**Six-axis arc-welding robot arm with a hollow wrist**

**Who and why**
- Small fabrication shops and welding schools that weld short runs by hand.
- They order from our catalogue, install the robot themselves and have no robot technician.

**Performance**
- Payload 6 kg at the tool flange, besides the torch
- Reach 1460 mm, from the vertical axis to the wrist centre
- Travel, axes 1 to 6: ±170°, −85/+150°, −60/+170°, ±155°, ±120°, ±360°
- Speed, axes 1 to 6: 225, 225, 315, 370, 440, 625°/s
- Repeatability ±0.1 mm at the welding wire

**Must fit**
- Floor: four M20 anchors on a 276 mm square
- Torch mounts: 66 mm face, 45 mm bore, six M4 on a 56 mm circle, one 6 mm pin 30° from a screw
- Torch cable 36 mm thick, led inside forearm and wrist
- Carried on the robot: our 7 kg wire feeder (four M6 feet, 164 × 88 mm) and a 300 mm, 15 kg wire spool
- Supply 220 V single phase, 2.2 kVA
- Fork-truck tines up to 150 × 50 mm, for moves within the shop

**Environment and safety**
- Spatter, grinding dust, one or two shifts; IP54
- ISO 10218-1: the three main axes stop mechanically past their travel, and the arm holds still when power fails
- No welding current may return through the joints

**Ownership**
- At most 210 kg with feeder and torch
- Any motor or belt can be changed with hand tools, without taking the arm off

**Business**
- 300 a year
- Parts and assembly near €11,000; tooling below €60,000
- Processes and suppliers are open

---

## What the load asks of each axis

I call the axes J1 (waist) to J6 (flange). The reach fixes the lengths: 180 mm from J1 forward to J2, 600 mm to J3, then 647 mm along the forearm and 210 mm across it. 180 + 600 + √(647² + 210²) = 1460 mm.

The worst static case is full stretch. Estimated link masses are 19 kg (upper arm), 30 kg (elbow with feeder), 12 kg (forearm) and 5 kg (wrist with torch).

- J2: 9.81 × (19×0.30 + 30×0.60 + 12×1.05 + 5×1.40 + 6×1.37) ≈ 505 N m.
- J3: forearm, wrist and payload give 138 N m; with the elbow's own overhang I estimate 154.
- J4 and J5, wrist bent: 9.81 × (6×0.09 + 5×0.115) ≈ 11 N m. On J4 the forearm's hump adds a few more.
- J6: 6 kg held 100 mm off the axis, 5.9 N m.

| Axis | Motor | Ratio | Needs | Rated / peak, N m |
|---|---|---|---|---|
| J1 | 2 kW | 81 | acceleration | 412 / 1029 |
| J2 | 2 kW | 81 | 505 | 657 / 1400 |
| J3 | 750 W | 107.67 | 154 | 218 / 612 |
| J4 | 200 W | 90 | about 15 | 38 / 92 |
| J5 | 100 W | 80 | 11 | 17 / 43 |
| J6 | 100 W | 40 | 6 | 10 / 18 |

Rated values are motor torque × ratio × efficiency: 9.55 × 81 × 0.85 = 657 on J2. On J1 the reducer is the limit. Without turret and motor, the stretched arm has about 68 kg m² about J1, which the peak torque brings to full speed in 68 × 3.93 / 1029 = 0.26 s.

## Where motors and cables go

| Choice | Taken | Rejected |
|---|---|---|
| J1 | Motor on the axis, solid reducer; cables loop round a pedestal | Hollow reducer: the 130 mm motor must stand 81 mm aside to clear a 32 mm cable sleeve, which adds a gear stage and cost |
| J2 | 784 N m reducer, no balancer | J1's 412 N m unit falls 93 short, so it needs a balancer and its upkeep |
| J5, J6 motors | In the forearm, belts down its two sides | Motors at the elbow: J4's 56 mm bore leaves 10 mm round the cable for two driven tubes, bearings and a liner |
| J6 gearing | Belt, bevels, then a pinion on a hollow wheel | Hollow strain wave unit: J4's is 113 mm across, as wide as the whole wrist, and would still need the bevels |

## Keeping the centre of J4 to J6 open

J4 uses a large-bore strain wave unit without an output bearing. The forearm hangs on its own 80 × 120 × 16 mm crossed roller bearing, which full load tilts with 70 to 80 N m. Inside run an acetal guide tube (50 mm bore) and a PTFE-coated steel liner (40 mm outside, 38 mm bore). The torch cable lies in the liner. Four 4 mm motor leads share the 5 mm gap outside it, in a slack bow that follows J4.

The wrist sits between two beams. A crossed roller bearing on the J5 drive side locates it; the ball bearing opposite may slide 1 mm each way, so the two never fight over width. J6 gears down 4 × 2 × 5 = 40. Its pinion runs in an eccentric sleeve and the bevels are shimmed, so play can be set at assembly.

## Stopping a runaway arm

Every motor has a spring-applied brake. J1 has an 18 mm steel pin in a polyurethane sleeve, which meets a lug on the base. J2 and J3 have 22 × 30 × 45 mm polyurethane blocks on either side of a cast lug, met 2 to 3° past the travel. The lugs take the force; the M6 screws only keep the blocks in place.

## Castings at 300 a year

Nine pieces are castings. At a guessed €15,000 each, metal dies would cost €135,000, over twice the tooling limit. Sand patterns fit it at up to €6,600 each with core boxes, which foundries have yet to quote. They ask for 1.2° draft, 3 mm stock on milled faces, and cores that can be held and cleaned out.

| Pieces | Material | Process |
|---|---|---|
| Base, turret | ductile iron | sand cast, milled |
| Upper arm, elbow, forearm, wrist, covers | aluminium A356 | sand cast, milled |
| Brackets, caps, motor mounts, fork pockets | steel S235 | laser cut and bent, or sawn and welded |
| Hubs, rings, trunnion | steel C45 | turned |
| Tool flange, J6 shaft, stop pin | 42CrMo4 | turned, heat-treated stock |
| J6 pinion and wheel | 16MnCr5 | hobbed, hardened, ground |
| Pressure rings | 450 HB plate | laser cut |
| J5 cap, drive tube, feeder plate, torch adapter | 6061-T6 | turned or laser cut |
| Bushes, guide tube | acetal | turned |
| Buffers, stop sleeve | TPU | sawn |

Iron suits base and turret, which J2 never lifts. The links beyond it are aluminium. The upper arm is a box of about 128 × 59 mm with 6 mm walls; J2's peak bends it with 1400 N m / 65 cm³ ≈ 22 MPa. Steel rings under the output screws of J2 and J3 keep their heads from sinking into the aluminium.

Motors, reducers, bearings, belts, seals, feeder and torch are bought.

## Wire, current and harness

Six cables run unspliced from the base connector. They roll round the pedestal at 118 mm radius. Two go on through the upper arm, with an open turn of 730 mm between grips at J2 and at J3, so that most of the rotation becomes bending.

The wire conduit is 2.5 m long, because the furthest pose asks an estimated 2.36 m. A phenolic disc, bushed screws and a glass-epoxy dowel insulate the torch from the flange.

## Building and servicing it

The turret gets its J1 reducer and the clipped cable loop, and goes on the base. J2's reducer, the two large motors and the upper arm follow. The elbow is built on the bench and screwed on, then the forearm. The rest of the harness is threaded through, the wrist's leads before the liner. The wrist is set for play, slid between the beams, and held from both sides. Grease, calibration by pins in reamed zero holes, and welding gear come last. For delivery the arm folds back over its base.

Belt motors sit on slotted mounts under screwed covers. Two jobs are awkward: the upper J2 buffer comes off before the J1 motor, and J4's belt and motor need feeder, torch cable, liner, wrist leads and guide tube out first.

## Check against the brief

| Target | Verdict |
|---|---|
| 6 kg | Met on static torque, with its centre at the flange face: J2 at 77% of its rating, the highest; the mean torque of a weld cycle isn't worked out yet |
| 1460 mm | Met |
| Travel | Met by the joints; the controller must keep links off each other and the floor, and the cables' twist at the ends is to be tested |
| Speed | To be tested: J2's motor turns at 3040 rpm against 2000 rated, J5's at 5870 against 3000, and the other four outrun theirs too. The makers must confirm speed and torque, or the ratios change |
| ±0.1 mm | To be tested. Before setting, J6's gears alone allow (0.03/34 + 0.03/14/5) × 70 = 0.09 mm at the nozzle's mouth, and a little more at the wire's tip. At full reach 0.1 mm is 14 arcseconds of J1, so all reducers' errors must be added up first |
| Anchors, torch mount, feeder | Met: 22 mm holes on 276 mm; 66 mm face, 45 mm bore, six M4 and the pin on 56 mm; M6 feet on 164 × 88 mm |
| 36 mm cable | Met in width: narrowest bore 38 mm. Its bend at J5's 120° is still to be worked out |
| 15 kg spool | To be tested: a hard J1 stop would put an estimated 224 MPa in the foot of a 6 mm bracket, against a yield of 235. With 5% to spare the spool could come down, so the bracket is 8 mm thick: 224 × (6/8)² = 126 MPa. Its bend grows with it, so the two lower screws of the spool arm sit 29 mm above the turret's pad, where their nuts lie flat |
| 2.2 kVA | Missed at the extreme: lifting at full stretch and speed takes 505 × 3.93 / 0.85 = 2.3 kW on J2 alone, so the controller must slow it below the 225°/s asked, which the buyer must first accept |
| Fork tines | Met in size: a pocket on either side of the base, each with a 210 × 70 mm opening for tines of 150 × 50. Necks and welds remain to be calculated for 195 kg. One pocket would save about 7 kg, but takes only one tine, and the robot would have to move on its pallet |
| IP54, insulation | To be tested, as is the life of belts, cables and reducers over two shifts |
| ISO 10218-1 | To be tested: a full-speed overrun is expected to bend the J1 pin and use up a buffer. A sum must first show that the pin stops 68 × 3.93² / 2 = 525 J plus the turret's and motor's share, or it must be thicker. The brakes' torque isn't known: J2's must hold 505 / 81 = 6.2 N m, J3's 154 / 107.67 = 1.4 |
| 210 kg | To be tested: 195 kg by estimate, with cables and hoses still to be weighed |
| Service | Missed until a prop comes with the robot: the arm must be propped first, as each brake leaves with its motor. The prop's height, head, foot and strength are to be worked out for the 505 N m at J2 and the 154 at J3; it adds a little to the cost. The two awkward jobs above remain |
| Cost | Not costed, so quotes must come before release; sand patterns, the solid J1 reducer and laser-cut brackets serve it |

Two more weak spots: the J4 reducer's dimensions are estimates to confirm with its supplier, and the conduit may touch the floor behind the base when the arm leans back: it needs a hanger, not yet drawn.

## An arm that could still fall

The model below doesn't yet show the prop. It holds up the release, because people work under the arm.

design.py (build123d, millimetres) builds the pieces and their assembly, and ends with product, the parts list, where each made piece names the folder of its shop programs. Its other words: bodies: what moves as one, the first standing still; joins: how the copies of a body hold; joints: a tree, each at 0 in the pose drawn; couples: gears, screws, belts and cables; cables: drawn only; order: each copy with the way it comes from, and how far; show: about six seconds of the product at work; stands: false if it is held, hung or bolted down; mounted: what a wall, door or bench holds; yearly: how many are made in a year; spec: the ratings, loads, sizes and flows of such a product; drives: what moves each axis; tools: tool points with their payload. Part 1 of 5:

FILE: design.py
import math
from functools import cache
from typing import NamedTuple

from build123d import *


# ---------------------------------------------------------------- axes
J2_AHEAD, J2_HIGH = 180, 410
ARM_LENGTH = 600
J4_OFFSET = 210
FORE_LENGTH = 647  # J3 station to wrist centre
FLANGE_REACH = 90  # wrist centre to tool flange
ARM_LEAN, FORE_DROOP, WRIST_BEND = 56, 25, 60  # the transport pose
J3_FOLD = 90 + ARM_LEAN + FORE_DROOP
J2_RANGE, J3_RANGE = (ARM_LEAN - 85, ARM_LEAN + 150), (-60 - J3_FOLD, 0)  # from the transport pose

# Each link is drawn in a frame of its own: x to the rear, y along the hinges, origin on its axis.
ARM = Pos(-J2_AHEAD, 0, J2_HIGH) * Rot(0, ARM_LEAN - 90, 0)
ELBOW = Pos((ARM * Pos(ARM_LENGTH, 0, 0)).position) * Rot(0, -FORE_DROOP, 0)
FORE = ELBOW * Pos(-FORE_LENGTH, 0, J4_OFFSET)
WRIST = FORE * Rot(0, 90 - WRIST_BEND, 0)

# ---------------------------------------------------------------- shop sizes
DRAFT = math.tan(math.radians(1.2))
STOCK = 3  # on the cast faces that are machined
LEAD_IN = 0.5
PLAY = 0.04  # comes off a pilot that is pushed in by hand
TIGHT = 0.02  # of a press fit; a hardened dowel is pressed into a hole that is reamed so much under size
NIP = 0.2  # under the flange of a ring that clamps a bearing, so that it grips the narrowest one too; liquid gasket fills it
PORT = 10  # for grease, M10 x 1
EDGE_BREAK = 0.3  # chamfer on the milled edges of the castings that a hand meets
# A pilot centres each joint of the drives, and its dowels are diamond pins: (diameter and length of the pressed shank, and of the head). The head's two lands, a quarter of its diameter wide,
# face round the axis, so that its hole may lie 0.08 further in or out. Those of J5 are stepped, so that the joint's face holds them captive.
JOINT_DOWEL, J4_DOWEL, EAR_DOWEL, RING_DOWEL, FLEX_DOWEL = (8, 10, 8, 10), (4, 6, 4, 6), (4, 8, 5, 8), (4, 7, 3, 5), (3.5, 6, 3, 4)
# The end stops of J2 and J3: a block of polyurethane, 70 Shore D, on either side of a cast lug. An arm that runs on at full speed, with 390 or 170 J,
# squeezes one by about 20 or 12 mm, with some 35 or 25 kN
BUFFER_WIDE, BUFFER_HIGH, BUFFER_LENGTH, BUFFER_FOOT, OVERRUN = 22, 30, 45, 12, 2  # the foot is what its screw clamps; it is met so many degrees past the range
PITCH = {3: 0.5, 4: 0.7, 5: 0.8, 6: 1, 8: 1.25, 10: 1.5, 12: 1.75}
CLEAR = {3: 3.4, 4: 4.5, 5: 5.5, 6: 6.6, 8: 9, 10: 11, 12: 13.5}
KEYS = {8: (3, 1.8, 1.4), 14: (5, 3, 2.3), 19: (6, 3.5, 2.8), 22: (6, 3.5, 2.8)}  # DIN 6885, by the shaft: width and height, depth in the shaft, depth in the hub; 8 takes the next key up, as the wrist motors' shafts do
CENTRE = [(0, 0)]
UP = (Align.CENTER, Align.CENTER, Align.MIN)
DOWN = (Align.CENTER, Align.CENTER, Align.MAX)


class Cycloid(NamedTuple):
    """A two-stage cycloidal reducer; lengths count from the seat of its case's flange."""
    od: float
    flange: float
    pilot: float
    pilot_length: float
    output: float
    output_length: float
    circle: float
    screws: int
    thread: int
    output_circle: float
    output_screws: int
    output_thread: int
    face_ring: float  # bore of the O-ring in the output's face, between the grease and the screws


class Servo(NamedTuple):
    """The flange and shaft of a servo motor."""
    frame: float
    flange: float
    pilot: float
    pilot_length: float
    circle: float
    thread: int
    shaft: float
    shaft_length: float


J1_CYCLOID = Cycloid(159, 16, 133, 24, 118, 41, 146, 16, 6, 84, 9, 10, 64)  # frame size 42
J2_CYCLOID = Cycloid(189, 17, 160, 22, 140, 41, 178, 16, 6, 96, 9, 10, 74)  # frame size 80
J3_CYCLOID = Cycloid(133, 14, 110, 22, 94, 38, 121, 16, 5, 68, 9, 8, 50)  # frame size 25
BIG_MOTOR = Servo(130, 13, 110, 5, 145, 8, 22, 55)  # 2 kW, J1 and J2
J3_MOTOR = Servo(80, 9, 70, 3, 90, 5, 19, 35)  # 750 W
J4_MOTOR = Servo(60, 7, 50, 3, 70, 4, 14, 30)  # 200 W
WRIST_MOTOR = Servo(40, 5, 30, 2.5, 46, 4, 8, 24)  # 100 W, J5 and J6


# ---------------------------------------------------------------- machined features
class Seat(NamedTuple):
    """A stepped bore under a face. Steps: (diameter, depth), with FIT added for an H7 seat, which has a lead-in. Depth 0 only faces it."""
    face: Plane
    steps: list
    over: float = 7  # how far above the face the cut begins


class Holes(NamedTuple):
    """Like holes under a face; sink: (diameter, depth) of a counterbore or spot face."""
    face: Plane
    at: list
    d: float
    depth: float
    pitch: float = 0  # tapped
    sink: tuple = ()
    over: float = 0
    through: bool = False
    reamed: bool = False


class Flat(NamedTuple):
    """A milled face inside an outline of rounds."""
    face: Plane
    rounds: list
    over: float = 7


FIT = True


def facing(way, x=0, y=0, z=0):
    """A face at x, y, z that looks along way."""
    normal = Vector(*(float(way[0] + "1") * (way[1] == axis) for axis in "XYZ"))
    return Plane((x, y, z), (0, 1, 0) if way[1] == "X" else (1, 0, 0), normal)


def radial(face, radius, angle):
    """A face that looks away from the axis of another, at this radius and angle."""
    return Plane(face.location * Rot(0, 0, angle) * facing("+X", radius).location)


def polar(radius, angle, x=0, y=0):
    return x + radius * math.cos(math.radians(angle)), y + radius * math.sin(math.radians(angle))


def ring_of(diameter, count, start=0):
    return [polar(diameter / 2, start + 360 * k / count) for k in range(count)]


def pinned_ring(diameter, count, start=0):
    """The places of a ring's screws, and the two opposite ones that take dowels."""
    places = ring_of(diameter, count, start)
    dowels = places[::count // 2]
    return [p for p in places if p not in dowels], dowels


def grid(across, high, x=0, y=0):
    return [(x + i * across / 2, y + j * high / 2) for i, j in ((-1, -1), (1, -1), (1, 1), (-1, 1))]


def on(face, points):
    """Places x, z of a link as points of a face that looks along y."""
    return [tuple(face.to_local_coords(Vector(x, face.origin.Y, z)))[:2] for x, z in points]


def tapped(face, at, thread, depth, **more):
    return Holes(face, at, thread, depth, PITCH[thread], **more)


def clearing(face, at, thread, depth, **more):
    return Holes(face, at, CLEAR[thread], depth, through=True, **more)


def reamed(face, at, d, depth, **more):
    return Holes(face, at, d, depth, reamed=True, **more)


def port(face, spot=(16, 0)):
    """The thread of a grease nipple or plug."""
    return Holes(face, CENTRE, PORT, 10, 1, spot, 8 if spot else 0)


def passage_r(unit):
    """Where grease comes through a reducer's carrier, inside its O-ring."""
    return unit.face_ring / 2 - 7


def grease_outlet(seat, unit, radius, angle):
    """From the seat of a reducer's output to the outside of its hub: a well, a port, and the duct between them."""
    mouth = radial(seat.offset(-7.5), radius, angle)
    return Holes(seat, [polar(passage_r(unit), angle)], PORT, 12.5), port(mouth, ()), Holes(mouth, CENTRE, PORT - 1, radius - passage_r(unit))


def dowel_hole(seat, unit):
    return reamed(seat, ring_of(unit.output_circle, 1, 180), JOINT_DOWEL[2], JOINT_DOWEL[3] + 1)


def zero_hole(face, d=4, depth=6, through=False):
    """Each joint has one on either link. At its zero a pin of 6 passes both, or the two pins of 4 of a gauge enter them."""
    return Holes(face, CENTRE, d, depth, over=1, through=through, reamed=True)


def buffer_seats(centre, radius, floor, stops):
    """The two drafted sides of a stop lug, as planes in the middle of their buffers. Stops: the angles in x and z at which the buffers' faces lie."""
    faces = []
    for angle, side in zip(stops, (-1, 1)):
        out, back = (Vector(x, 0, z) for x, z in (polar(1, angle), polar(1, angle + 90 * side)))
        faces.append(Plane(Vector(centre[0], floor + 0.5 + BUFFER_HIGH / 2, centre[1]) + out * radius + back * BUFFER_LENGTH, out, Vector(0, DRAFT, 0) - back))
    return faces


def stop_lug(faces, reach, *between):
    """From one of these sides to the other, each so far out, by way of the outer corners between them."""
    corner = lambda face, out: (*tuple(face.from_local_coords((out, 0)))[::2], 3)
    middle, inner = faces[0].origin.Y, -1 - BUFFER_WIDE / 2
    points = [corner(faces[1], inner), corner(faces[1], reach[1]), *between, corner(faces[0], reach[0]), corner(faces[0], inner)]
    return slab(corners(points), middle - BUFFER_HIGH / 2 - 4, middle + BUFFER_HIGH / 2 + 1, edges=(0, 1.5), inset=-DRAFT * middle)


def turned(profile, plane=Plane.XY):
    """The solid that a closed profile of (radius, height) gives about the plane's normal."""
    points = [p for p, q in zip(profile, [*profile[1:], profile[0]]) if p != q]
    section = Face(Wire.make_polygon([plane.from_local_coords((r, 0, h)) for r, h in points]))
    return Solid.revolve(section, 360, Axis(plane.origin, plane.z_dir))


def tangents(rounds):
    """For each round (x, y, radius; negative for a hollow), the directions in which an outline meets and leaves it, anticlockwise."""
    leaves = []
    for (x0, y0, r0), (x1, y1, r1) in zip(rounds, [*rounds[1:], rounds[0]]):
        leaves.append(math.atan2(y1 - y0, x1 - x0) - math.acos((r0 - r1) / math.hypot(x1 - x0, y1 - y0)))
    return [(a, a + math.copysign((b - a) * math.copysign(1, r) % math.tau, r)) for a, b, (_, _, r) in zip([leaves[-1], *leaves], leaves, rounds)]


def outline(rounds, plane=Plane.XY, inset=0):
    """Arcs and their tangents, drawn round the rounds like a belt."""
    arcs = [[plane.from_local_coords((x + (r - inset) * math.cos(t), y + (r - inset) * math.sin(t))) for t in (a, (a + b) / 2, b)] for (x, y, r), (a, b) in zip(rounds, tangents(rounds))]
    return Wire([edge for arc, after in zip(arcs, [*arcs[1:], arcs[0]]) for edge in (Edge.make_three_point_arc(*arc), Edge.make_line(arc[2], after[0]))])


def corners(points):
    """The rounds of a polygon whose corners (x, y, radius) are given anticlockwise."""
    rounds = []
    for before, (x, y, r), after in zip([points[-1], *points], points, [*points[1:], points[0]]):
        a, b = ((Vector(*p[:2]) - Vector(x, y)).normalized() for p in (before, after))
        centre = Vector(x, y) + (a + b) * (r / a.cross(b).length)
        rounds.append((centre.X, centre.Y, math.copysign(r, b.cross(a).Z)))
    return rounds


def block(x0, x1, y0, y1, r):
    return [(x0 + r, y0 + r, r), (x1 - r, y0 + r, r), (x1 - r, y1 - r, r), (x0 + r, y1 - r, r)]


def prism(rounds, plane, low, high, inset=0):
    return Solid.extrude(Face(outline(rounds, plane.offset(low), inset)), plane.z_dir * (high - low))


def drafted(rounds, plane, low, high, parting=0, edges=(0, 0), inset=0, draft=DRAFT):
    """An outline drawn from low to high along the plane's normal, widest at the parting, its end edges rounded."""
    levels = [low, *([parting] if low < parting < high else []), high]
    solid = Solid.make_loft([outline(rounds, plane.offset(h), inset + draft * abs(h - parting)) for h in levels], ruled=True)
    for end, radius in zip((0, -1), edges):
        if radius:
            solid = solid.fillet(radius, solid.faces().sort_by(Axis(plane.origin, plane.z_dir))[end].edges())
    return solid


def slab(rounds, near, far, parting=0, edges=(0, 0), **more):
    """A drafted body between y = near and y = far, its outline in x and z."""
    return drafted(rounds, Plane.XZ, -far, -near, -parting, edges[::-1], **more)


def wedged(solid, x0, x1, z0, z1):
    """Its flat faces get their draft along y from this box."""
    return solid & slab(block(x0, x1, z0, z1, 1), -230, 230)


def cutters(*features):
    """What the tools take away for these features."""
    solids = []
    for f in features:
        if isinstance(f, Flat):
            solids.append(prism(f.rounds, f.face, 0, f.over))
        elif isinstance(f, Seat):
            profile, top = [(0, f.over)], f.over
            for d, depth, *fit in f.steps:
                profile += [(d / 2 + LEAD_IN, top), (d / 2, top - LEAD_IN)] if fit else [(d / 2, top)]
                profile.append((d / 2, top := -depth))
            solids.append(turned([*profile, (0, top)], f.face))
        else:
            mouth = [(f.sink[0] / 2, f.over), (f.sink[0] / 2, -f.sink[1]), (f.d / 2, -f.sink[1])] if f.sink else [(f.d / 2, f.over)]
            core, end = round(f.d - f.pitch, 1) / 2, f.depth + (0 if f.through else 3 * f.pitch)
            foot = [(core, -f.depth), (core, -end)] if end > f.depth else []
            hole = turned([(0, f.over), *mouth, (f.d / 2, -f.depth), *foot, (0, -end)])
            solids += [f.face.location * Pos(x, y) * hole for x, y in f.at]
    return solids


# ---------------------------------------------------------------- base
BASE_R, BASE_HIGH, BASE_WALL = 178, 247, 9
FOOT, FOOT_HIGH = 340, 25
ANCHORS = grid(276, 276)  # four M20 on a 276 square
SCALLOP_R, SCALLOP_OUT, SCALLOP_TOP = 85, 234, 150
BOX_END, BOX_HALF, BOX_HIGH = 268, 100, 180
PEDESTAL_R, PEDESTAL_TOP, PEDESTAL_UNDER = 66, 179, 157
# The cables roll through J1 as one bend, in a greased sleeve. Its lower run lies on the floor
LOOP_R, LOOP_LOW, LOOP_BEND_AT, LOOP_CLIP_AT, HOSE_D, CLIP_REACH = 118, 27, -125, -40, 32, 26
TRAY_SEAT, TRAY_ANGLES, TRAY_SCREWS = PEDESTAL_TOP + 4, (-25, 90), [polar(80, angle) for angle in (-10, 26, 62)]  # the bend, which moves half as far as J1, stays short of either end
LEDGE_TOP, LEDGE_OUT, LEDGE_HALF = 96, 218, 76
STOP_R, STOP_TOP = 196, 239  # circle of the J1 stop pin, and the top of the lug that it meets

BASE_SOLE = Flat(facing("-Z"), block(-200, 295, -200, 200, 12))
BASE_RIM = Flat(facing("+Z", z=BASE_HIGH), block(-200, 200, -200, 200, 12))
BASE_BACK = Flat(facing("+X", x=BOX_END, z=BOX_HIGH / 2), block(-120, 120, -110, 110, 12))
BASE_LEDGES = [Flat(facing("+Z", y=side * (LEDGE_OUT - 8), z=LEDGE_TOP), block(-150, 150, -25, 25, 1), 20) for side in (-1, 1)]
BASE_PILOT = Seat(facing("+Z", z=TRAY_SEAT), [(184, 0), (J1_CYCLOID.output, 4, FIT)])
BASE_UNDERSIDE = Seat(facing("-Z", z=PEDESTAL_UNDER), [(104, 0)], 4)
BASE_OUTPUT_HOLES = clearing(facing("+Z", z=PEDESTAL_TOP).rotated((0, 0, 180)), ring_of(J1_CYCLOID.output_circle, J1_CYCLOID.output_screws), 10, PEDESTAL_TOP - PEDESTAL_UNDER)
BASE_DOWEL_HOLE = dowel_hole(BASE_OUTPUT_HOLES.face, J1_CYCLOID)
J1_WELL, J1_OUTLET, J1_DUCT = grease_outlet(BASE_OUTPUT_HOLES.face, J1_CYCLOID, PEDESTAL_R, 260)  # its pipe runs under the tray
PIPE_HOLE = Holes(J1_OUTLET.face.offset(BASE_R - PEDESTAL_R), CENTRE, 20, BASE_WALL + 1, through=True)
BASE_ZERO_HOLE = zero_hole(facing("+Z", STOP_R, z=STOP_TOP), 6, 12)
BASE_TRAY_HOLES = tapped(BASE_PILOT.face, TRAY_SCREWS, 4, 9)
BASE_EARTH_HOLE = tapped(facing("+X", BOX_END - 12, 71, 36), CENTRE, 4, 8, sink=(20, 0), over=4)
BASE_ANCHOR_HOLES = Holes(BASE_SOLE.face, ANCHORS, 22, FOOT_HIGH - 1, through=True)
ANCHOR_SEATS = [Seat(facing("+Z", x, y, FOOT_HIGH - 1), [(125, 0)], 6) for x, y in grid(FOOT - 6, FOOT - 6)]  # flat for 43 round each hole; faced from below
PLATE_SCREWS = [*grid(182, 150), (0, -79), (0, 79), (-91, 0), (91, 0)]
BASE_PLATE_HOLES = tapped(BASE_BACK.face, PLATE_SCREWS, 4, 10)
FORK_SCREWS = [(x, 0) for x in (-54, -18, 18, 54)]
BASE_TOOLING_HOLES = Holes(facing("+Z", z=LEDGE_TOP + 7), [(x, side * (LEDGE_OUT - 16)) for x, _ in FORK_SCREWS for side in (-1, 1)], 8.5, 36, through=True)  # their cores run through
BASE_FORK_HOLES = [tapped(facing("+Z", y=side * (LEDGE_OUT - 16), z=LEDGE_TOP), FORK_SCREWS, 10, 18) for side in (-1, 1)]


def scallops(grow=0):
    """The hollows over the anchor screws."""
    with BuildPart() as hollows:
        with Locations((0, 0, FOOT_HIGH + 3 - 3 * grow)):
            with PolarLocations(SCALLOP_OUT, 4, start_angle=45):
                Cylinder(SCALLOP_R + grow, SCALLOP_TOP - FOOT_HIGH - 3 + 3 * grow, align=UP)
        with Locations((0, 0, SCALLOP_TOP)):
            with PolarLocations(SCALLOP_OUT, 4, start_angle=45):
                Sphere(SCALLOP_R + grow)
    return hollows.part


@cache
def base_body():
    with BuildPart() as body:
        with Locations((0, 0, -10)):
            Cylinder(BASE_R, BASE_HIGH + 20, align=UP)
        add(scallops(), mode=Mode.SUBTRACT)
        foot = slab(block(-FOOT / 2 - 3, FOOT / 2 + 3, -20, FOOT_HIGH + 3.5, 5), -FOOT / 2 - 5, FOOT / 2 + 5)
        add(foot & prism(block(-FOOT / 2 - 4, FOOT / 2 + 4, -FOOT / 2, FOOT / 2, 50), Plane.XY, -30, 40))
        box = slab(block(100, BOX_END + 25, -25, BOX_HIGH + 2, 10), -BOX_HALF, BOX_HALF, edges=(6, 6))  # connector box
        add(wedged(box, 0, BOX_END + 5, -50, 220))
        add(slab(block(150, STOP_R + 20, BOX_HIGH - 6, STOP_TOP, 5), -17, 17, edges=(3, 3)))  # stop lug
        add(slab(block(-LEDGE_HALF - 4, LEDGE_HALF + 4, LEDGE_TOP - 29, LEDGE_TOP + 7, 6), -LEDGE_OUT, LEDGE_OUT))  # ledges for the fork pockets
        add(slab(block(-300, 300, -5.8, BASE_HIGH + 9, 10), -230, 230), mode=Mode.INTERSECT)
    return body.part


@cache
def base_rooms():
    """The ring room of the cable loop with the connector box, and the hollow of the pedestal."""
    inner = BASE_R - BASE_WALL
    with BuildPart() as ring:
        add(turned([(106, 10), (inner - 6, 10), (inner, 16), (inner, BASE_HIGH + STOCK), (BASE_R + 6, BASE_HIGH + STOCK), (BASE_R + 6, BASE_HIGH + 45), (0, BASE_HIGH + 49), (0, PEDESTAL_TOP + 7), (PEDESTAL_R, PEDESTAL_TOP + 7), (PEDESTAL_R, PEDESTAL_TOP - 15), (86, PEDESTAL_TOP - 55), (98, 18)]))
        add(scallops(BASE_WALL), mode=Mode.SUBTRACT)
        for x, y in TRAY_SCREWS:  # ribs under the tray
            add(prism([(0.7 * x, 0.7 * y, 6), (x, y, 6)], Plane.XY, PEDESTAL_TOP - 59, TRAY_SEAT + STOCK), mode=Mode.SUBTRACT)
        add(slab(block(120, BOX_END + 50, 17, BOX_HIGH - 17, 10), 16 - BOX_HALF, BOX_HALF - 16, edges=(6, 6)))
        x, y, z = BASE_EARTH_HOLE.face.origin
        add(slab(block(x - 18, x + STOCK, z - 8, z + 8, 3), y - 8, BOX_HALF, BOX_HALF), mode=Mode.SUBTRACT)  # earth lug
    return [ring.part, turned([(0, -52), (89, -50), (89, 0), (76, PEDESTAL_UNDER - 37), (58, PEDESTAL_UNDER - STOCK), (32, PEDESTAL_UNDER - STOCK), (28, PEDESTAL_UNDER + 2), (0, PEDESTAL_UNDER + 2)])]


def make_base():
    with BuildPart() as base:
        add(base_body())
        add(base_rooms(), mode=Mode.SUBTRACT)
        add(cutters(BASE_SOLE, BASE_RIM, BASE_BACK, *BASE_LEDGES), mode=Mode.SUBTRACT)
        add(cutters(BASE_PILOT, BASE_UNDERSIDE, *ANCHOR_SEATS), mode=Mode.SUBTRACT)
        add(cutters(BASE_OUTPUT_HOLES, BASE_ANCHOR_HOLES, BASE_PLATE_HOLES, BASE_TRAY_HOLES, *BASE_FORK_HOLES), mode=Mode.SUBTRACT)
        add(cutters(BASE_DOWEL_HOLE, BASE_ZERO_HOLE, BASE_EARTH_HOLE, J1_WELL, J1_OUTLET, PIPE_HOLE), mode=Mode.SUBTRACT)
        add(cutters(BASE_TOOLING_HOLES, J1_DUCT), mode=Mode.SUBTRACT)
    return base.part


# ---------------------------------------------------------------- turret
DISC_R, DISC_UNDER = 186, 250
J1_MOTOR_SEAT, J1_REDUCER_SEAT = 316, PEDESTAL_TOP + J1_CYCLOID.output_length
BARREL_R, J2_MOTOR_SEAT, J2_REDUCER_SEAT = 86, -54, 42
J2_FLANGE_R, J2_FLANGE_BACK, J2_ZERO_R = 96, 28, 106
J2_STOP_R, ARM_LUG = 108, (-20, 40)  # the arc lug on the upper arm, in degrees from its length
PAD_TOP, LUG_TOP, EAR_HIGH = 280, 279, 16
CABLE_HOLE_X, CABLE_BOSS_TOP = 136, 300

J1_MOTOR_FACE = facing("+Z", z=J1_MOTOR_SEAT)
J1_REDUCER_FACE = facing("-Z", z=J1_REDUCER_SEAT)
J2_MOTOR_FACE = facing("-Y", -J2_AHEAD, J2_MOTOR_SEAT, J2_HIGH)
J2_REDUCER_FACE = facing("+Y", -J2_AHEAD, J2_REDUCER_SEAT, J2_HIGH)
RIM_FROM = 130  # the underside of the disc is faced outside this radius
J1_MOTOR_FLAT = Flat(J1_MOTOR_FACE, block(-67, 160, -67, 160, 25), 6)
J1_MOTOR_BORE = Seat(J1_MOTOR_FACE, [(BIG_MOTOR.pilot, 6, FIT), (52, 13, FIT), (46, 22)], 0)
J1_REDUCER_BORE = Seat(J1_REDUCER_FACE, [(180, 0), (J1_CYCLOID.pilot, J1_CYCLOID.pilot_length + 1, FIT)], 4)
J2_MOTOR_BORE = Seat(J2_MOTOR_FACE, [(163, 0), (BIG_MOTOR.pilot, 6, FIT), (52, 13, FIT), (46, 24)], 30)
J2_REDUCER_BORE = Seat(J2_REDUCER_FACE, [(2 * J2_FLANGE_R + 2, 0), (J2_CYCLOID.pilot, J2_CYCLOID.pilot_length + 1, FIT)])
TURRET_MOTOR_HOLES = [tapped(face, ring_of(BIG_MOTOR.circle, 4, 45), 8, 14) for face in (J1_MOTOR_FACE, J2_MOTOR_FACE)]
TURRET_REDUCER_HOLES = [tapped(face, ring_of(unit.circle, unit.screws, 11.25), unit.thread, 16) for face, unit in ((J1_REDUCER_FACE, J1_CYCLOID), (J2_REDUCER_FACE, J2_CYCLOID))]
SPOOL_PAD = Flat(facing("+Z", y=-152, z=PAD_TOP), block(-140, 140, -31.5, 31.5, 12))
SPOOL_PAD_HOLES = tapped(SPOOL_PAD.face, [(-40, 0), (0, 0), (40, 0)], 8, 13)
STOP_HOLE = Seat(facing("-Z", x=-STOP_R, z=DISC_UNDER), [(20, LUG_TOP - DISC_UNDER + 1, FIT)], 0)
J2_STOP_FACES = buffer_seats((-J2_AHEAD, J2_HIGH), J2_STOP_R, J2_REDUCER_SEAT + STOCK, [90 - ARM_LEAN + end + lug + side * OVERRUN for end, lug, side in zip(J2_RANGE, ARM_LUG, (-1, 1))])
J2_STOP_HOLES = [tapped(face, CENTRE, 6, 10) for face in J2_STOP_FACES]
TURRET_ZERO_HOLES = [
    zero_hole(facing("-Z", STOP_R, z=DISC_UNDER), 6, EAR_HIGH, True),
    zero_hole(facing("+Y", -J2_AHEAD, J2_REDUCER_SEAT + STOCK, J2_HIGH + J2_ZERO_R), 6, J2_REDUCER_SEAT + STOCK - J2_FLANGE_BACK, True),
]
TURRET_CLIP_FLAT = Seat(facing("+Z", 30, 140, PAD_TOP), [(40, 0)], 5)
TURRET_CLIP_HOLE = tapped(TURRET_CLIP_FLAT.face, CENTRE, 6, 11)
LOOP_CLIP_FLAT = Seat(facing("-Z", *polar(LOOP_R - CLIP_REACH, LOOP_CLIP_AT), J1_REDUCER_SEAT + 4), [(24, 0)], 8)
LOOP_CLIP_HOLE = tapped(LOOP_CLIP_FLAT.face, CENTRE, 6, 11)
CABLE_HOLE = Seat(facing("+Z", x=CABLE_HOLE_X, z=CABLE_BOSS_TOP), [(76, 0), (40, CABLE_BOSS_TOP - DISC_UNDER)])
SHOULDER_HOLE = Seat(facing("-Y", -100, -70, 310), [(32, 11), (28, 26)], 12)  # it vents the core; a sealing cap on its step shuts it
TURRET_PORTS = [port(facing("+Y", -28, 116, 290)), port(facing("+Z", -J2_AHEAD, 2, J2_HIGH + BARREL_R - 1))]  # grease goes in on the motor's side of J1 and J2
TURRET_DUCTS = [Holes(mouth.face, mouth.at, PORT - 1, depth, through=True) for mouth, depth in zip(TURRET_PORTS, (68, 26))]


@cache
def turret_body():
    shoulder = [(-J2_AHEAD, J2_HIGH, BARREL_R + 0.5), (-196, 291, -24), (-158, 262, 6), (68, 278, 12)]
    with BuildPart() as web:  # the shoulder barrel and the wall that runs back from it
        add(slab(shoulder, -90, J2_REDUCER_SEAT + STOCK))
        split(bisect_by=Plane((-J2_AHEAD, -66, 0), z_dir=(0.11, 1, 0)), keep=Keep.TOP)
        fillet(web.faces().sort_by(Axis.Y)[0].edges(), 2)
    ear = J2_HIGH + J2_ZERO_R
    flange = [(-J2_AHEAD, J2_HIGH, J2_FLANGE_R), (22 - J2_AHEAD, ear, -10), (-J2_AHEAD, ear, 10), (-22 - J2_AHEAD, ear, -10)]
    with BuildPart() as disc:
        with BuildSketch(Plane.XZ) as section:
            Polygon((0, 240), (DISC_R, 240), (DISC_R, 265), (104, 288), (91, 326), (0, 326), align=None)
            fillet([v for v in section.vertices() if v.Y == 265], 6)
            fillet([v for v in section.vertices() if v.Y == 288], 16)
        revolve(axis=Axis.Z)
        add(wedged(prism([(-STOP_R, 0, 24), (-130, 0, 40)], Plane.XY, 230, 290), -300, 0, 236, LUG_TOP))  # stop lug
        add(wedged(prism([(STOP_R, 0, 11), (160, 0, 24)], Plane.XY, 230, 290), 0, 300, 236, DISC_UNDER + EAR_HIGH))  # ear of the J1 zero pin
        add(wedged(Solid.make_cone(44, 29, 54, facing("+Z", CABLE_HOLE_X, z=256)), 0, 300, 236, CABLE_BOSS_TOP + STOCK))
    with BuildPart() as body:
        add(wedged(disc.part, -300, 300, DISC_UNDER - 5.9, J1_MOTOR_SEAT + 4))
        add(web.part)
        add(slab(flange, J2_FLANGE_BACK, J2_REDUCER_SEAT + STOCK, J2_FLANGE_BACK))  # of the J2 reducer, with the ear of the zero pin
        add(stop_lug(J2_STOP_FACES, (20, 37), (-69, 282, 3)))  # it runs down into the disc
        with Locations(J1_REDUCER_FACE.offset(STOCK + 2)):  # the hub that takes the reducer
            Cylinder(100, 50, align=DOWN)
        add(slab(block(-60, 60, 254, PAD_TOP + 6, 6), -174, -100, edges=(4, 0)))  # pad of the spool bracket
        x, y, z = TURRET_CLIP_FLAT.face.origin
        add(slab(block(x - 12, x + 12, 254, z + STOCK + 3, 5), 100, y + 12, edges=(0, 3)))  # pad of the harness clip
        with Locations(TURRET_PORTS[0].face.offset(2)):
            Cone(14, 12, 36, align=DOWN)
    return body.part


@cache
def turret_rooms():
    """The J1 grease room with the motor's well and the hollow of the disc, and the J2 grease room."""
    well = slab(block(-68, 84, J1_MOTOR_SEAT + STOCK, 480, 4), -68, 68)
    with BuildPart() as middle:
        low = J1_REDUCER_SEAT - STOCK
        add(turned([(0, low - 34), (172, low - 30), (172, 252), (110, 270), (98, 270), (88, 262), (83, 240), (83, low), (63.5, low), (63.5, 244), (72, 252), (72, 282), (57, 297), (20, 297), (20, 330), (0, 330)]))
        add(slab(block(-64, 64, DISC_UNDER - STOCK, 290, 4), -190, -132), mode=Mode.SUBTRACT)  # metal under the pad
        x, y, z = LOOP_CLIP_FLAT.face.origin
        add(prism([(0.9 * x, 0.9 * y, 9), (x, y, 7.5)], Plane.XY, z - STOCK, 272), mode=Mode.SUBTRACT)  # rib of the loop's clip
        add(well)
        add(slab([(-148, 262, 10), (-104, 262, 10), (-90, 300, 10), (-90, 366, 10), (-150, 315, 10)], -56, 10, edges=(8, 8)))  # hollow of the shoulder's foot
    grease = turned([(0, 40), (40, 40), (41, 2), (20, 2), (20, -21), (56, -21), (62, -27), (63, -62), (77, -76), (77, -100), (76, -140), (0, -140)], J2_MOTOR_FACE)
    return [middle.part, grease]


def make_turret():
    with BuildPart() as turret:
        add(turret_body())
        add(turret_rooms(), mode=Mode.SUBTRACT)
        add(turned([(RIM_FROM, DISC_UNDER - 8), (260, DISC_UNDER - 8), (260, DISC_UNDER), (RIM_FROM, DISC_UNDER)]), mode=Mode.SUBTRACT)
        add(cutters(J1_MOTOR_FLAT, SPOOL_PAD), mode=Mode.SUBTRACT)
        add(cutters(J1_MOTOR_BORE, J1_REDUCER_BORE, J2_MOTOR_BORE, J2_REDUCER_BORE, CABLE_HOLE, SHOULDER_HOLE, STOP_HOLE, TURRET_CLIP_FLAT, LOOP_CLIP_FLAT), mode=Mode.SUBTRACT)
        add(cutters(*TURRET_MOTOR_HOLES, *TURRET_REDUCER_HOLES, SPOOL_PAD_HOLES, *J2_STOP_HOLES, TURRET_CLIP_HOLE, LOOP_CLIP_HOLE, *TURRET_ZERO_HOLES, *TURRET_PORTS), mode=Mode.SUBTRACT)
        add(cutters(*TURRET_DUCTS), mode=Mode.SUBTRACT)
    return turret.part


# ---------------------------------------------------------------- upper arm
J3_MOTOR_SEAT, J3_REDUCER_SEAT = -50, 55
ARM_PARTING, ARM_WALL = 130, 7
ARM_PLAN = [(0, 0, 89), (330, -1574, -1500), (ARM_LENGTH, -2, 70), (380, 1254, -1200)]
ARM_SIDE = corners([(-130, 78, 20), (108, 78, 150), (250, 121, 250), (730, 121, 12), (730, 156, 12), (555, 156, 200), (450, 180, 250), (260, 180, 250), (100, 141, 200), (-130, 141, 20)])
HUB2_R, HUB3_R = 95, 78
HUB2_BACK, HUB3_BACK = 146, 162  # the faces of the caps
HUB2_WEB, HUB3_WEB, PRESSURE_RING = 99, 109, 4  # where a steel ring spreads the load of the output screws' heads
ARM_LUG_R, ARM_LUG_FRONT, HUB2_CLEAR = J2_STOP_R + BUFFER_WIDE / 2, J2_REDUCER_SEAT + 6, 20  # the arc lug, and how far the hub stands back from its face
J3_STOP_R, J3_LUG_R, J3_LUG = 91, 103, (189, 224)  # a second arc lug meets the J3 stops

HUB2_FRONT = Seat(facing("-Y", y=ARM_LUG_FRONT), [(2 * ARM_LUG_R + 6, 0), (196, HUB2_CLEAR), (166, 31), (J2_CYCLOID.output, J2_REDUCER_SEAT + J2_CYCLOID.output_length - ARM_LUG_FRONT, FIT)])
HUB3_FRONT = Seat(facing("-Y", ARM_LENGTH, J3_REDUCER_SEAT + 3), [(2 * HUB3_R + 4, 0), (139, 31), (J3_CYCLOID.output, J3_CYCLOID.output_length - 3, FIT)])
HUB2_REAR = Seat(facing("+Y", y=HUB2_BACK), [(194, 0), (118, HUB2_BACK - HUB2_WEB)], 4)
HUB3_REAR = Seat(facing("+Y", ARM_LENGTH, HUB3_BACK), [(160, 0), (90, HUB3_BACK - HUB3_WEB)], 4)
J2_SEAT, J3_SEAT = (hub.face.offset(-hub.steps[-1][1]) for hub in (HUB2_FRONT, HUB3_FRONT))
ARM_OUTPUTS = ((J2_SEAT, J2_CYCLOID), (J3_SEAT, J3_CYCLOID))
ARM_OUTPUT_HOLES = [clearing(seat, ring_of(unit.output_circle, unit.output_screws), unit.output_thread, web - seat.origin.Y) for (seat, unit), web in zip(ARM_OUTPUTS, (HUB2_WEB, HUB3_WEB))]
ARM_DOWEL_HOLES = [dowel_hole(*output) for output in ARM_OUTPUTS]
ARM_WELLS, ARM_OUTLETS, ARM_DUCTS = zip(grease_outlet(J2_SEAT, J2_CYCLOID, HUB2_R, 220), grease_outlet(J3_SEAT, J3_CYCLOID, HUB3_R, 20))
ARM_EARTH_HOLE = tapped(facing("+Y", y=HUB2_WEB), CENTRE, 4, 8)
CAP_SCREWS = ring_of(132, 4, 45)
ARM_CAP_HOLES = [tapped(hub.face, CAP_SCREWS, 4, 8) for hub in (HUB2_REAR, HUB3_REAR)]
CLIP_FACE = facing("+Y", y=182)
CLIP_STATIONS = (300, 385)
ARM_CLIP_FLATS = [Seat(facing("+Y", x, CLIP_FACE.origin.Y, 25), [(30, 0)], 4) for x in CLIP_STATIONS]
ARM_CLIP_HOLES = [tapped(flat.face, [(0, 0)], 6, 9, through=True) for flat in ARM_CLIP_FLATS]
ARM_ZERO_FLAT = Seat(Plane(HUB2_FRONT.face.location * Rot(0, 0, 30) * Pos(108, 0, -3) * Rot(0, 0, 90)), [(23, 0)], 4)  # where the zero plate of J2 lies on the lug
ARM_PLATE_HOLE = tapped(ARM_ZERO_FLAT.face, CENTRE, 3, 6)
ARM_ZERO_HOLES = [zero_hole(HUB2_FRONT.face.shift_origin((J2_ZERO_R, HUB2_FRONT.face.origin.Y, 0)), 6, 12), zero_hole(radial(HUB3_FRONT.face.offset(-10), HUB3_R - 1, 90), 4, 8, True)]


def arm_beam(inset, edge, parting):
    with BuildPart() as beam:
        add(slab(ARM_PLAN, 60, 200, parting, inset=inset))
        add(prism(ARM_SIDE, Plane.XY, -120, 120, inset), mode=Mode.INTERSECT)
        faces = [f for f in beam.faces() if abs(f.normal_at().Y) > 0.5]
        fillet([e for f in faces for e in f.edges() if e.geom_type != GeomType.LINE or abs(e.tangent_at().Z) < 0.999], edge)
    return beam.part


def hub(x, radius, front, back):
    with BuildPart() as boss:
        with BuildSketch(Plane.XY) as section:
            Polygon((x, front), (x + radius - DRAFT * (ARM_PARTING - front), front), (x + radius, ARM_PARTING), (x + radius - DRAFT * (back - ARM_PARTING), back), (x, back), align=None)
            fillet(section.vertices().group_by(Axis.Y)[-1].sort_by(Axis.X)[-1], 10)
        revolve(axis=Axis((x, 0, 0), (0, 1, 0)))
    return boss.part


def arc_lug(x, inner, outer, angles, front):
    with BuildPart() as lug:
        with BuildSketch(facing("-Y", x, ARM_PARTING)) as sector:
            Circle(outer)
            Circle(inner, mode=Mode.SUBTRACT)
            Polygon((0, 0), *(polar(2 * outer, angle) for angle in angles), align=None, mode=Mode.INTERSECT)
            fillet(sector.vertices(), 4)
        extrude(amount=ARM_PARTING - front, taper=1.2)
    return lug.part


@cache
def arm_body():
    front = ARM_LUG_FRONT - STOCK
    with BuildPart() as body:
        add(arc_lug(0, HUB2_R - 7, ARM_LUG_R, ARM_LUG, front))
        add(arc_lug(ARM_LENGTH, HUB3_R - 7, J3_LUG_R, J3_LUG, J3_REDUCER_SEAT + 6))
        add(arm_beam(0, 8, ARM_PARTING))
        add(hub(0, HUB2_R, front + HUB2_CLEAR, HUB2_BACK + STOCK))
        add(hub(ARM_LENGTH, HUB3_R, J3_REDUCER_SEAT, HUB3_BACK + STOCK))
        for flat in ARM_CLIP_FLATS:
            with Locations(flat.face.offset(STOCK)):
                Cone(14, 12, 10, align=DOWN)
        for seat in (HUB2_FRONT, HUB3_FRONT):  # the skirts over the reducers
            d, depth = seat.steps[-2]
            add(turned([(0, 5), (d / 2 - 2, 5), (d / 2 - 3.5, STOCK - depth), (0, STOCK - depth)], seat.face), mode=Mode.SUBTRACT)
    return body.part


@cache
def arm_rooms():
    """The cable way from hub to hub."""
    with BuildPart() as room:
        add(arm_beam(ARM_WALL - 1, 3, 60))
        with Locations(facing("+Y", y=100)):
            with Locations((0, 0), (ARM_LENGTH, 0)):
                Cylinder(HUB2_R - 3, 200, mode=Mode.SUBTRACT)
        for rear, web, mouth, low, high in ((HUB2_REAR, HUB2_WEB, (30, 105), 106, 132), (HUB3_REAR, HUB3_WEB, (495, 570), 129, 149)):
            floor = web + STOCK - rear.face.origin.Y
            add(turned([(0, floor), (53, floor), (56, floor + 3), (56, 0), (54.5, 45), (0, 45)], rear.face))
            add(prism(block(*mouth, low + 1, high - 1, 4), Plane.XY, -32, 32))
    return [room.part]


def make_upper_arm():
    with BuildPart() as arm:
        add(arm_body())
        add(arm_rooms(), mode=Mode.SUBTRACT)
        add(cutters(HUB2_FRONT, HUB3_FRONT, HUB2_REAR, HUB3_REAR, *ARM_CLIP_FLATS, ARM_ZERO_FLAT), mode=Mode.SUBTRACT)
        add(cutters(*ARM_OUTPUT_HOLES, *ARM_DOWEL_HOLES, *ARM_CAP_HOLES, *ARM_CLIP_HOLES, ARM_PLATE_HOLE, ARM_EARTH_HOLE, *ARM_ZERO_HOLES, *ARM_WELLS, *ARM_OUTLETS), mode=Mode.SUBTRACT)
        add(cutters(*ARM_DUCTS), mode=Mode.SUBTRACT)
    return arm.part


# ---------------------------------------------------------------- elbow housing
J4_R, J4_FRONT, J4_SEAT, J4_BACK = 75, -263, -213, -88
J3_HOUSING_R, J3_NEAR, ELBOW_TOP = 90, -55, 82
J4_BELT = (148, 40, 72)  # teeth of the belt, the motor's pulley and the driven one
J4_MOUNT_SEAT, MOUNT_THICK = -100, 5
J4_UNIT_OD, J4_UNIT_PILOT, J4_UNIT_CIRCLE, J4_UNIT_OUTPUT = 113, 94, 104, 92
# The forearm hangs on a crossed roller bearing of its own. Fully loaded, its weight tilts this with 70 N m, and with J2 at its peak with 220; the bearing takes 660, a third of its static rating.
J4_CROSSED, J4_CROSSED_AT, J4_RETAINER_SCREWS = (80, 120, 16), -253, ring_of(129, 12)
J4_BORE = 56
LUG_STATIONS = (-210, -138)
GROMMET_AT, LEADS_AT, LEAD_HOLE = (-112, 64), (-125, 110), 24


def shaft_distance(belt):
    """Between the pulleys of a 3 mm belt."""
    length, r1, r2, c = 3 * belt[0], 3 * belt[1] / math.tau, 3 * belt[2] / math.tau, belt[0]
    for _ in range(20):
        a = math.asin((r1 - r2) / c)
        c = (length - r1 * (math.pi + 2 * a) - r2 * (math.pi - 2 * a)) / (2 * math.cos(a))
    return c


J4_MOTOR_Y = -shaft_distance(J4_BELT)
BELT_CASE = [(0, 0, J4_R + 1), (-78, 88, -30), (-161, 27, 28), (-161, -27, 28), (-78, -88, -30)]  # in y and z, about J4
ELBOW_WEB = [(0, 0, J3_HOUSING_R), (64, ELBOW_TOP + 4 - 14, 14), (-56, ELBOW_TOP + 4 + 34, -34), (-102, 180, 12), (-246, 160, 12), (-246, 146, 10), (-400, -262, -385)]

J3_MOTOR_FACE = facing("-Y", y=J3_MOTOR_SEAT)
J3_REDUCER_FACE = facing("+Y", y=J3_REDUCER_SEAT)
J4_UNIT_FACE = facing("-X", J4_SEAT, 0, J4_OFFSET)
J4_BACK_FACE = facing("+X", J4_BACK, 0, J4_OFFSET)
J4_MOUNT_FACE = facing("+X", J4_MOUNT_SEAT, J4_MOTOR_Y, J4_OFFSET)
J3_MOTOR_BORE = Seat(J3_MOTOR_FACE, [(102, 0), (J3_MOTOR.pilot, 4, FIT), (47, 11, FIT), (42, 20)])
J3_REDUCER_BORE = Seat(J3_REDUCER_FACE, [(2 * HUB3_R + 6, 0), (J3_CYCLOID.pilot, J3_CYCLOID.pilot_length + 1, FIT)], 4)
J4_FRONT_BORE = Seat(facing("-X", J4_FRONT, 0, J4_OFFSET), [(160, 0), (141, J4_CROSSED_AT + NIP - J4_FRONT), (J4_CROSSED[1], J4_CROSSED_AT + J4_CROSSED[2] - J4_FRONT, FIT), (J4_UNIT_OD + 1, J4_SEAT - J4_FRONT), (J4_UNIT_PILOT, 72, FIT)])
J4_BACK_FLAT = Flat(J4_BACK_FACE, block(-200, 90, -80, 90, 12), 9)
J4_BELT_POCKET = Flat(J4_BACK_FACE.offset(J4_MOUNT_SEAT - J4_BACK), [(0, 0, 58), (-68, 68, -25), (-158, 25, 18), (-158, -25, 18), (-68, -68, -25)], 12)
J4_WINDOW = Flat(J4_MOUNT_FACE.offset(-22), block(-32, 32, -32, 32, 6), 22)
J4_BEARING_BORE = Seat(J4_BELT_POCKET.face, [(90 - TIGHT, 10, FIT), (85, 24)], 0)
ELBOW_TOP_FLAT = Flat(facing("+Z", z=ELBOW_TOP), block(-48, 100, -140, 140, 12))
ELBOW_LUG_FLAT = Flat(facing("+Z", z=J4_OFFSET + J4_R + 2), block(-245, -105, -60, 60, 12))
J4_COVER_SCREWS = [*ring_of(136, 1, 55), *ring_of(136, 1, -55), *grid(0, 98, -92)[1:3], (-182, 0)]
FEEDER_PAD_SCREWS = grid(44, 52, 14)
ZERO_PLATES = [(-30, 75), (37, 73)]
J4_MOUNT_SCREWS = grid(36, 73)
J3_STOP_FACES = buffer_seats((0, 0), J3_STOP_R, J3_REDUCER_SEAT + STOCK, [180 - J3_FOLD - end + lug + side * OVERRUN for end, lug, side in zip(J3_RANGE[::-1], J3_LUG, (-1, 1))])
J3_STOP_HOLES = [tapped(face, CENTRE, 6, 10) for face in J3_STOP_FACES]

ELBOW_HOLES = {
    "J3 motor": tapped(J3_MOTOR_FACE, ring_of(J3_MOTOR.circle, 4, 45), 5, 13),
    "zero plates": tapped(facing("-Y", y=J3_NEAR + 1), ZERO_PLATES, 3, 6, sink=(22, 0), over=2),
    "J3 reducer": tapped(J3_REDUCER_FACE, ring_of(J3_CYCLOID.circle, J3_CYCLOID.screws, 11.25), 5, 13),
    "J4 reducer": tapped(J4_UNIT_FACE, ring_of(J4_UNIT_CIRCLE, 12, 15), 4, 12),
    "J4 retainer": tapped(J4_FRONT_BORE.face.offset(-J4_FRONT_BORE.steps[1][1]), J4_RETAINER_SCREWS, 4, 12),
    "J4 cover": tapped(J4_BACK_FACE, J4_COVER_SCREWS, 4, 10),
    "J4 mount": tapped(J4_MOUNT_FACE, J4_MOUNT_SCREWS, 4, 9),
    "feeder": tapped(ELBOW_TOP_FLAT.face, FEEDER_PAD_SCREWS, 6, 14),
    "lugs": tapped(ELBOW_LUG_FLAT.face, [(x, y) for x in LUG_STATIONS for y in (-28, 28)], 6, 9),
}
ELBOW_CABLE_HOLES = [Seat(facing(way, GROMMET_AT[0], y, GROMMET_AT[1]), [(38, 0), (30, 14)], 4) for way, y in (("-Y", J3_NEAR + 1), ("+Y", J3_REDUCER_SEAT + 2))]
ELBOW_LEAD_HOLE = Seat(facing("+Y", LEADS_AT[0], J3_REDUCER_SEAT + 1, LEADS_AT[1]), [(36, 0), (LEAD_HOLE, 14)], 4)
ELBOW_PORTS = [port(facing("+X", J3_HOUSING_R - 1.5, -14)), port(facing("-Y", 0, J3_NEAR, 59), ())]  # grease in, and a vent for the first fill
ELBOW_DUCTS = [Holes(mouth.face, mouth.at, PORT - 1, depth, through=True) for mouth, depth in zip(ELBOW_PORTS, (32, 38))]
J4_ZERO_AT = -60  # round the barrel
ELBOW_ZERO_HOLES = [zero_hole(radial(J3_REDUCER_FACE.offset(-10), J3_HOUSING_R - 1, 90)), zero_hole(radial(facing("+X", J4_FRONT + 5, 0, J4_OFFSET), J4_R, J4_ZERO_AT), 4, 8, True)]


@cache
def elbow_body():
    axis = facing("+X", z=J4_OFFSET)
    with BuildPart() as web:
        add(slab(ELBOW_WEB, J3_NEAR, J3_REDUCER_SEAT + STOCK, edges=(7, 0)))
        for side, face in ((-1, J3_NEAR), (1, J3_REDUCER_SEAT + STOCK)):
            split(bisect_by=Plane((-150, face, 0), z_dir=(0.3, -side, 0)), keep=Keep.TOP)
    with BuildPart() as pockets:  # four arc pockets round the J3 motor
        with BuildSketch(facing("-Y", y=J3_NEAR + 22)):
            for start, sweep in ((110, 48), (188, 70), (286, 64), (20, 50)):
                with BuildLine(mode=Mode.PRIVATE) as middle:
                    CenterArc((0, 0), 65, start, sweep)
                SlotArc(middle.line.edge(), 19)
        extrude(amount=24, taper=-3)
    with BuildPart() as body:
        add(wedged(Solid.make_cylinder(J4_R, 170, axis.offset(-275)), J4_FRONT - 4.5, 0, 100, 320))
        add(wedged(prism(BELT_CASE, axis, -120, J4_BACK + 8), -116.5, J4_BACK + 6.2, 100, 320))
        add(web.part)
        add(stop_lug(J3_STOP_FACES, (BUFFER_WIDE / 2 + 2,) * 2, (-95, 80, 4), (-86, 49, 21), (-115, 41, 4)))  # hollowed for the harness's grommet
        for x in LUG_STATIONS:
            add(slab(block(x - 13, x + 13, J4_OFFSET + 40, J4_OFFSET + J4_R + 5, 4), -39, 39, edges=(3, 3)))
        add(pockets.part, mode=Mode.SUBTRACT)
    return body.part


@cache
def elbow_rooms():
    """The barrel with the hollow of the web, and the J3 grease room."""
    with BuildPart() as room:
        add(slab([(-106, 46, 20), (-100, 74, 14), (-130, 165, 12), (-178, 165, 12), (-178, 104, 12)], -44, 46, edges=(6, 6)))
        for side in (-1, 1):
            split(bisect_by=Plane((-150, side * 46, 0), z_dir=(0.3, -side, 0)), keep=Keep.TOP)
        add(turned([(0, J4_FRONT - 46), (65, J4_FRONT - 44), (65, J4_CROSSED_AT - STOCK), (54, J4_CROSSED_AT - STOCK), (54, J4_SEAT - STOCK), (44, J4_SEAT - STOCK), (44, -194), (60, -194), (66, -188), (66, -128), (60, -122), (39.5, -122), (39.5, -46), (0, -45)], facing("+X", z=J4_OFFSET)))
    grease = turned([(0, 42), (17, 42), (18, 0), (18, -18), (38, -18), (46, -26), (60, -26), (65, -31), (65, -68), (52, -81), (52, -108), (51, -145), (0, -145)], J3_MOTOR_FACE)
    return [room.part, grease]


def make_elbow_housing():
    with BuildPart() as elbow:
        add(elbow_body())
        add(elbow_rooms(), mode=Mode.SUBTRACT)
        add(cutters(J4_BACK_FLAT, ELBOW_TOP_FLAT, ELBOW_LUG_FLAT), mode=Mode.SUBTRACT)
        add(cutters(J3_MOTOR_BORE, J3_REDUCER_BORE, J4_FRONT_BORE, J4_BELT_POCKET, *ELBOW_CABLE_HOLES, ELBOW_LEAD_HOLE), mode=Mode.SUBTRACT)
        add(cutters(J4_WINDOW, J4_BEARING_BORE), mode=Mode.SUBTRACT)
        add(cutters(*ELBOW_HOLES.values(), *J3_STOP_HOLES, *ELBOW_ZERO_HOLES, *ELBOW_PORTS), mode=Mode.SUBTRACT)
        add(cutters(*ELBOW_DUCTS), mode=Mode.SUBTRACT)
    return elbow.part


# ---------------------------------------------------------------- forearm
FORE_OUTLINE = [(0, 0, 60), (245, -141, -150), (348, -3, 20), (361, -6, 14), (340, 83, 35), (235, -385, 500)]
NEAR_FACE, FAR_FACE = -93, 76  # the seats of the two belt covers
SLOT_NEAR, SLOT_FAR, SLOT_END = -52, 60, 192  # between the beams
BEAM_WALL = 6
ROOT_FACE, ROOT_SCREW_SEAT = FORE_LENGTH + J4_FRONT - 2, 367
TUNNEL_TOP, TUNNEL_END = 33, 343
BEAM_PAD = block(154, 170, 104, 114, 2)  # one on top of each beam
COVER_SCREWS = [(292, 108.5), (206, 105.5), (113, 91.5), (15, 60), (-51, -10), (55, -36.5), (129, -12.5), (208, 13), (294, 9), (367, 48)]
J5_BELT, J6_BELT = (200, 30, 30), (247, 18, 72)
WRIST_MOTOR_HIGH = 65
J5_MOTOR_X, J6_MOTOR_X = (math.sqrt(shaft_distance(belt) ** 2 - WRIST_MOTOR_HIGH**2) for belt in (J5_BELT, J6_BELT))
MOUNT_SUNK = 5  # below the cover's seat
ROOM_FLOOR, ROOM_TOP, LEAD_HOLE_X = WRIST_MOTOR_HIGH - 23, WRIST_MOTOR_HIGH + 23, 330  # the motors' room
MOUNT_SCREWS = grid(22, 63)
J5_RING_SEAT, J6_RING_SEAT = -70, 72
SUPPORT_BEARING, FLOAT = (40, 52, 7), 1  # its outer ring slides this far each way, so that the crossed roller alone locates the wrist
CROSSED = (60, 76, 8)  # the crossed roller bearings of J5 and J6
RETAINER_SCREWS = ring_of(85, 6, 30)
RING_SCREWS, RING_DOWELS = pinned_ring(85, 12)  # of the J5 spline ring
SUPPORT_SCREWS = ring_of(62, 3, 60)
ROOT_SCREWS = [p for p in ring_of(80, 10) if p[1] < 30]

FORE_FACES = [Flat(facing(way, y=y), block(-90, 400, -145, 145, 12), 4) for way, y in (("-Y", NEAR_FACE), ("+Y", FAR_FACE))]
J5_MOUNT_FACE = facing("-Y", J5_MOTOR_X, NEAR_FACE + MOUNT_SUNK, WRIST_MOTOR_HIGH)
J6_MOUNT_FACE = facing("+Y", J6_MOTOR_X, FAR_FACE - MOUNT_SUNK, WRIST_MOTOR_HIGH)
MOUNT_ABOVE, MOUNT_BELOW = 38, 42  # how far a mount's seat is milled from the motor's axis; it runs out over the lower pad
FORE_MOUNT_FLATS = [Flat(face, block(-28, 28, *ends, 6), MOUNT_SUNK) for face, ends in ((J5_MOUNT_FACE, (-MOUNT_BELOW, MOUNT_ABOVE)), (J6_MOUNT_FACE, (-MOUNT_ABOVE, MOUNT_BELOW)))]
J5_BORE = Seat(facing("-Y", y=J5_RING_SEAT), [(96, 0), (CROSSED[1], 10, FIT), (72, 16, FIT), (68, 20)], 24)
J6_BORE = Seat(facing("+Y", y=J6_RING_SEAT), [(76, 0), (SUPPORT_BEARING[1], SUPPORT_BEARING[2] + 2 * FLOAT, FIT), (48, 14)], 6)
ROOT_BORE = Seat(facing("+X", ROOT_FACE), [(160, 0), (J4_UNIT_OUTPUT, 3, FIT), (J4_BORE, ROOT_FACE - TUNNEL_END + 1)])
ROOT_BACK_BORE = Seat(facing("-X", ROOT_SCREW_SEAT), [(92, 0)], 5)
FORE_HOLES = {
    "near cover": tapped(FORE_FACES[0].face, on(FORE_FACES[0].face, COVER_SCREWS), 4, 11.5),
    "J5 mount": tapped(J5_MOUNT_FACE, MOUNT_SCREWS, 4, 9),
    "J5 ring": tapped(J5_BORE.face, RING_SCREWS, 3, 8),
    "J5 dowels": reamed(J5_BORE.face, RING_DOWELS, RING_DOWEL[0] - TIGHT, RING_DOWEL[1] + 1),
    "far cover": tapped(FORE_FACES[1].face, on(FORE_FACES[1].face, COVER_SCREWS), 4, 11.5),
    "J6 mount": tapped(J6_MOUNT_FACE, MOUNT_SCREWS, 4, 9),
    "support ring": tapped(J6_BORE.face, SUPPORT_SCREWS, 3, 7),
    "root": clearing(ROOT_BORE.face.offset(-3), ROOT_SCREWS, 5, ROOT_FACE - 3 - ROOT_SCREW_SEAT),
    "leads": Holes(facing("-Z", LEAD_HOLE_X, 0, TUNNEL_TOP), CENTRE, LEAD_HOLE, 10, over=1, through=True),
    "J4 zero": zero_hole(radial(facing("+X", ROOT_FACE - 8), J4_R, J4_ZERO_AT)),
    "J5 zero": zero_hole(facing("-X", -FORE_OUTLINE[0][2], SLOT_FAR + 7)),
}


def cover_bosses(plane, height, radius=6.5):
    """Round the ten screws of a forearm cover; they widen away from the plane."""
    return [plane.location * Pos(x, y) * Solid.make_cone(radius + 0.03 * height, radius, height, Plane.XY.offset(-height)) for x, y in on(plane, COVER_SCREWS)]


def belt_pocket(face, floor, nose, mount):
    """The hollow of a beam, under its cover."""
    top = face.offset(STOCK + 1)
    side = math.copysign(1, face.origin.Y)
    with BuildPart() as pocket:
        ends = sorted((side * floor, top.origin.Y))
        add(slab(FORE_OUTLINE, *ends, top.origin.Y, inset=7, draft=2 * DRAFT))
        add(cover_bosses(top, abs(top.origin.Y) - floor + 1), mode=Mode.SUBTRACT)
        add(slab(block(-90, 58, -90, 110, 10), *sorted((0, side * (abs(nose) + STOCK))), draft=2 * DRAFT), mode=Mode.SUBTRACT)
        x, y, z = mount.origin
        add(slab(block(x - 22, x + 22, z - MOUNT_BELOW, 140, 8), *sorted((0, y + side * STOCK)), draft=2 * DRAFT), mode=Mode.SUBTRACT)
    return pocket.part


@cache
def forearm_body():
    with BuildPart() as body:
        add(slab(FORE_OUTLINE, NEAR_FACE - STOCK, FAR_FACE + STOCK, inset=DRAFT * NEAR_FACE))
        add(slab(BEAM_PAD, -72, 74, edges=(1, 1)))
        add(wedged(turned([(0, ROOT_FACE + 8), (J4_R, ROOT_FACE + 8), (J4_R, 364), (56, TUNNEL_END - 7), (0, TUNNEL_END - 7)], facing("+X")), TUNNEL_END - 5, ROOT_FACE + 4.5, -100, 100))
        add(belt_pocket(FORE_FACES[0].face, BEAM_WALL - SLOT_NEAR, J5_RING_SEAT, J5_MOUNT_FACE), mode=Mode.SUBTRACT)
        add(belt_pocket(FORE_FACES[1].face, BEAM_WALL + SLOT_FAR, J6_RING_SEAT, J6_MOUNT_FACE), mode=Mode.SUBTRACT)
        add(slab(block(SLOT_END + 9, 350, ROOM_FLOOR, ROOM_TOP, 4), NEAR_FACE - 5, FAR_FACE + 5, draft=-DRAFT), mode=Mode.SUBTRACT)  # the motors' room
        for start, end, sides in ((303, 342, (NEAR_FACE - 5, 0)), (217, 268, (0, FAR_FACE + 5))):  # its roof is hollowed beside each mount
            add(slab(block(start, end, ROOM_TOP - 10, 105, 4), *sides, draft=-DRAFT), mode=Mode.SUBTRACT)
        for bore in (J5_BORE, J6_BORE):
            r = bore.steps[-1][0] / 2 - STOCK
            add(Solid.make_cone(r - 1.5, r, 30, bore.face.offset(-22)), mode=Mode.SUBTRACT)
    return body.part


@cache
def forearm_rooms():
    """The slot between the beams, and the torch cable's tunnel under the motors."""
    with BuildPart() as slot:
        add(prism(block(-160, SLOT_END, SLOT_NEAR, SLOT_FAR, 48), Plane.XY, -120, 160))
        add(prism(block(SLOT_NEAR, SLOT_FAR, -130, TUNNEL_TOP, 8), Plane.YZ, 60, TUNNEL_END))
        add(slab(block(-95, 420, -100, 150, 10), SLOT_NEAR - 1, SLOT_FAR + 1), mode=Mode.INTERSECT)
        add(turned([(0, TUNNEL_END - 5), (48, TUNNEL_END - 5), (47, ROOT_SCREW_SEAT - STOCK), (25, ROOT_SCREW_SEAT - STOCK), (25, ROOT_FACE + 40), (0, ROOT_FACE + 41)], facing("+X")) - Pos(300, 0, TUNNEL_TOP) * Box(128, 120, 40, align=UP, mode=Mode.PRIVATE))
    return [slot.part]


def make_forearm():
    with BuildPart() as fore:
        add(forearm_body())
        add(forearm_rooms(), mode=Mode.SUBTRACT)
        add(cutters(*FORE_FACES, ROOT_BORE), mode=Mode.SUBTRACT)
        add(cutters(*FORE_MOUNT_FLATS, J5_BORE, J6_BORE, ROOT_BACK_BORE), mode=Mode.SUBTRACT)
        add(cutters(*FORE_HOLES.values()), mode=Mode.SUBTRACT)
    return fore.part


# ---------------------------------------------------------------- covers, each with its rim on z = 0
GASKET = 0.8  # fibre jointing, stuck to its cover
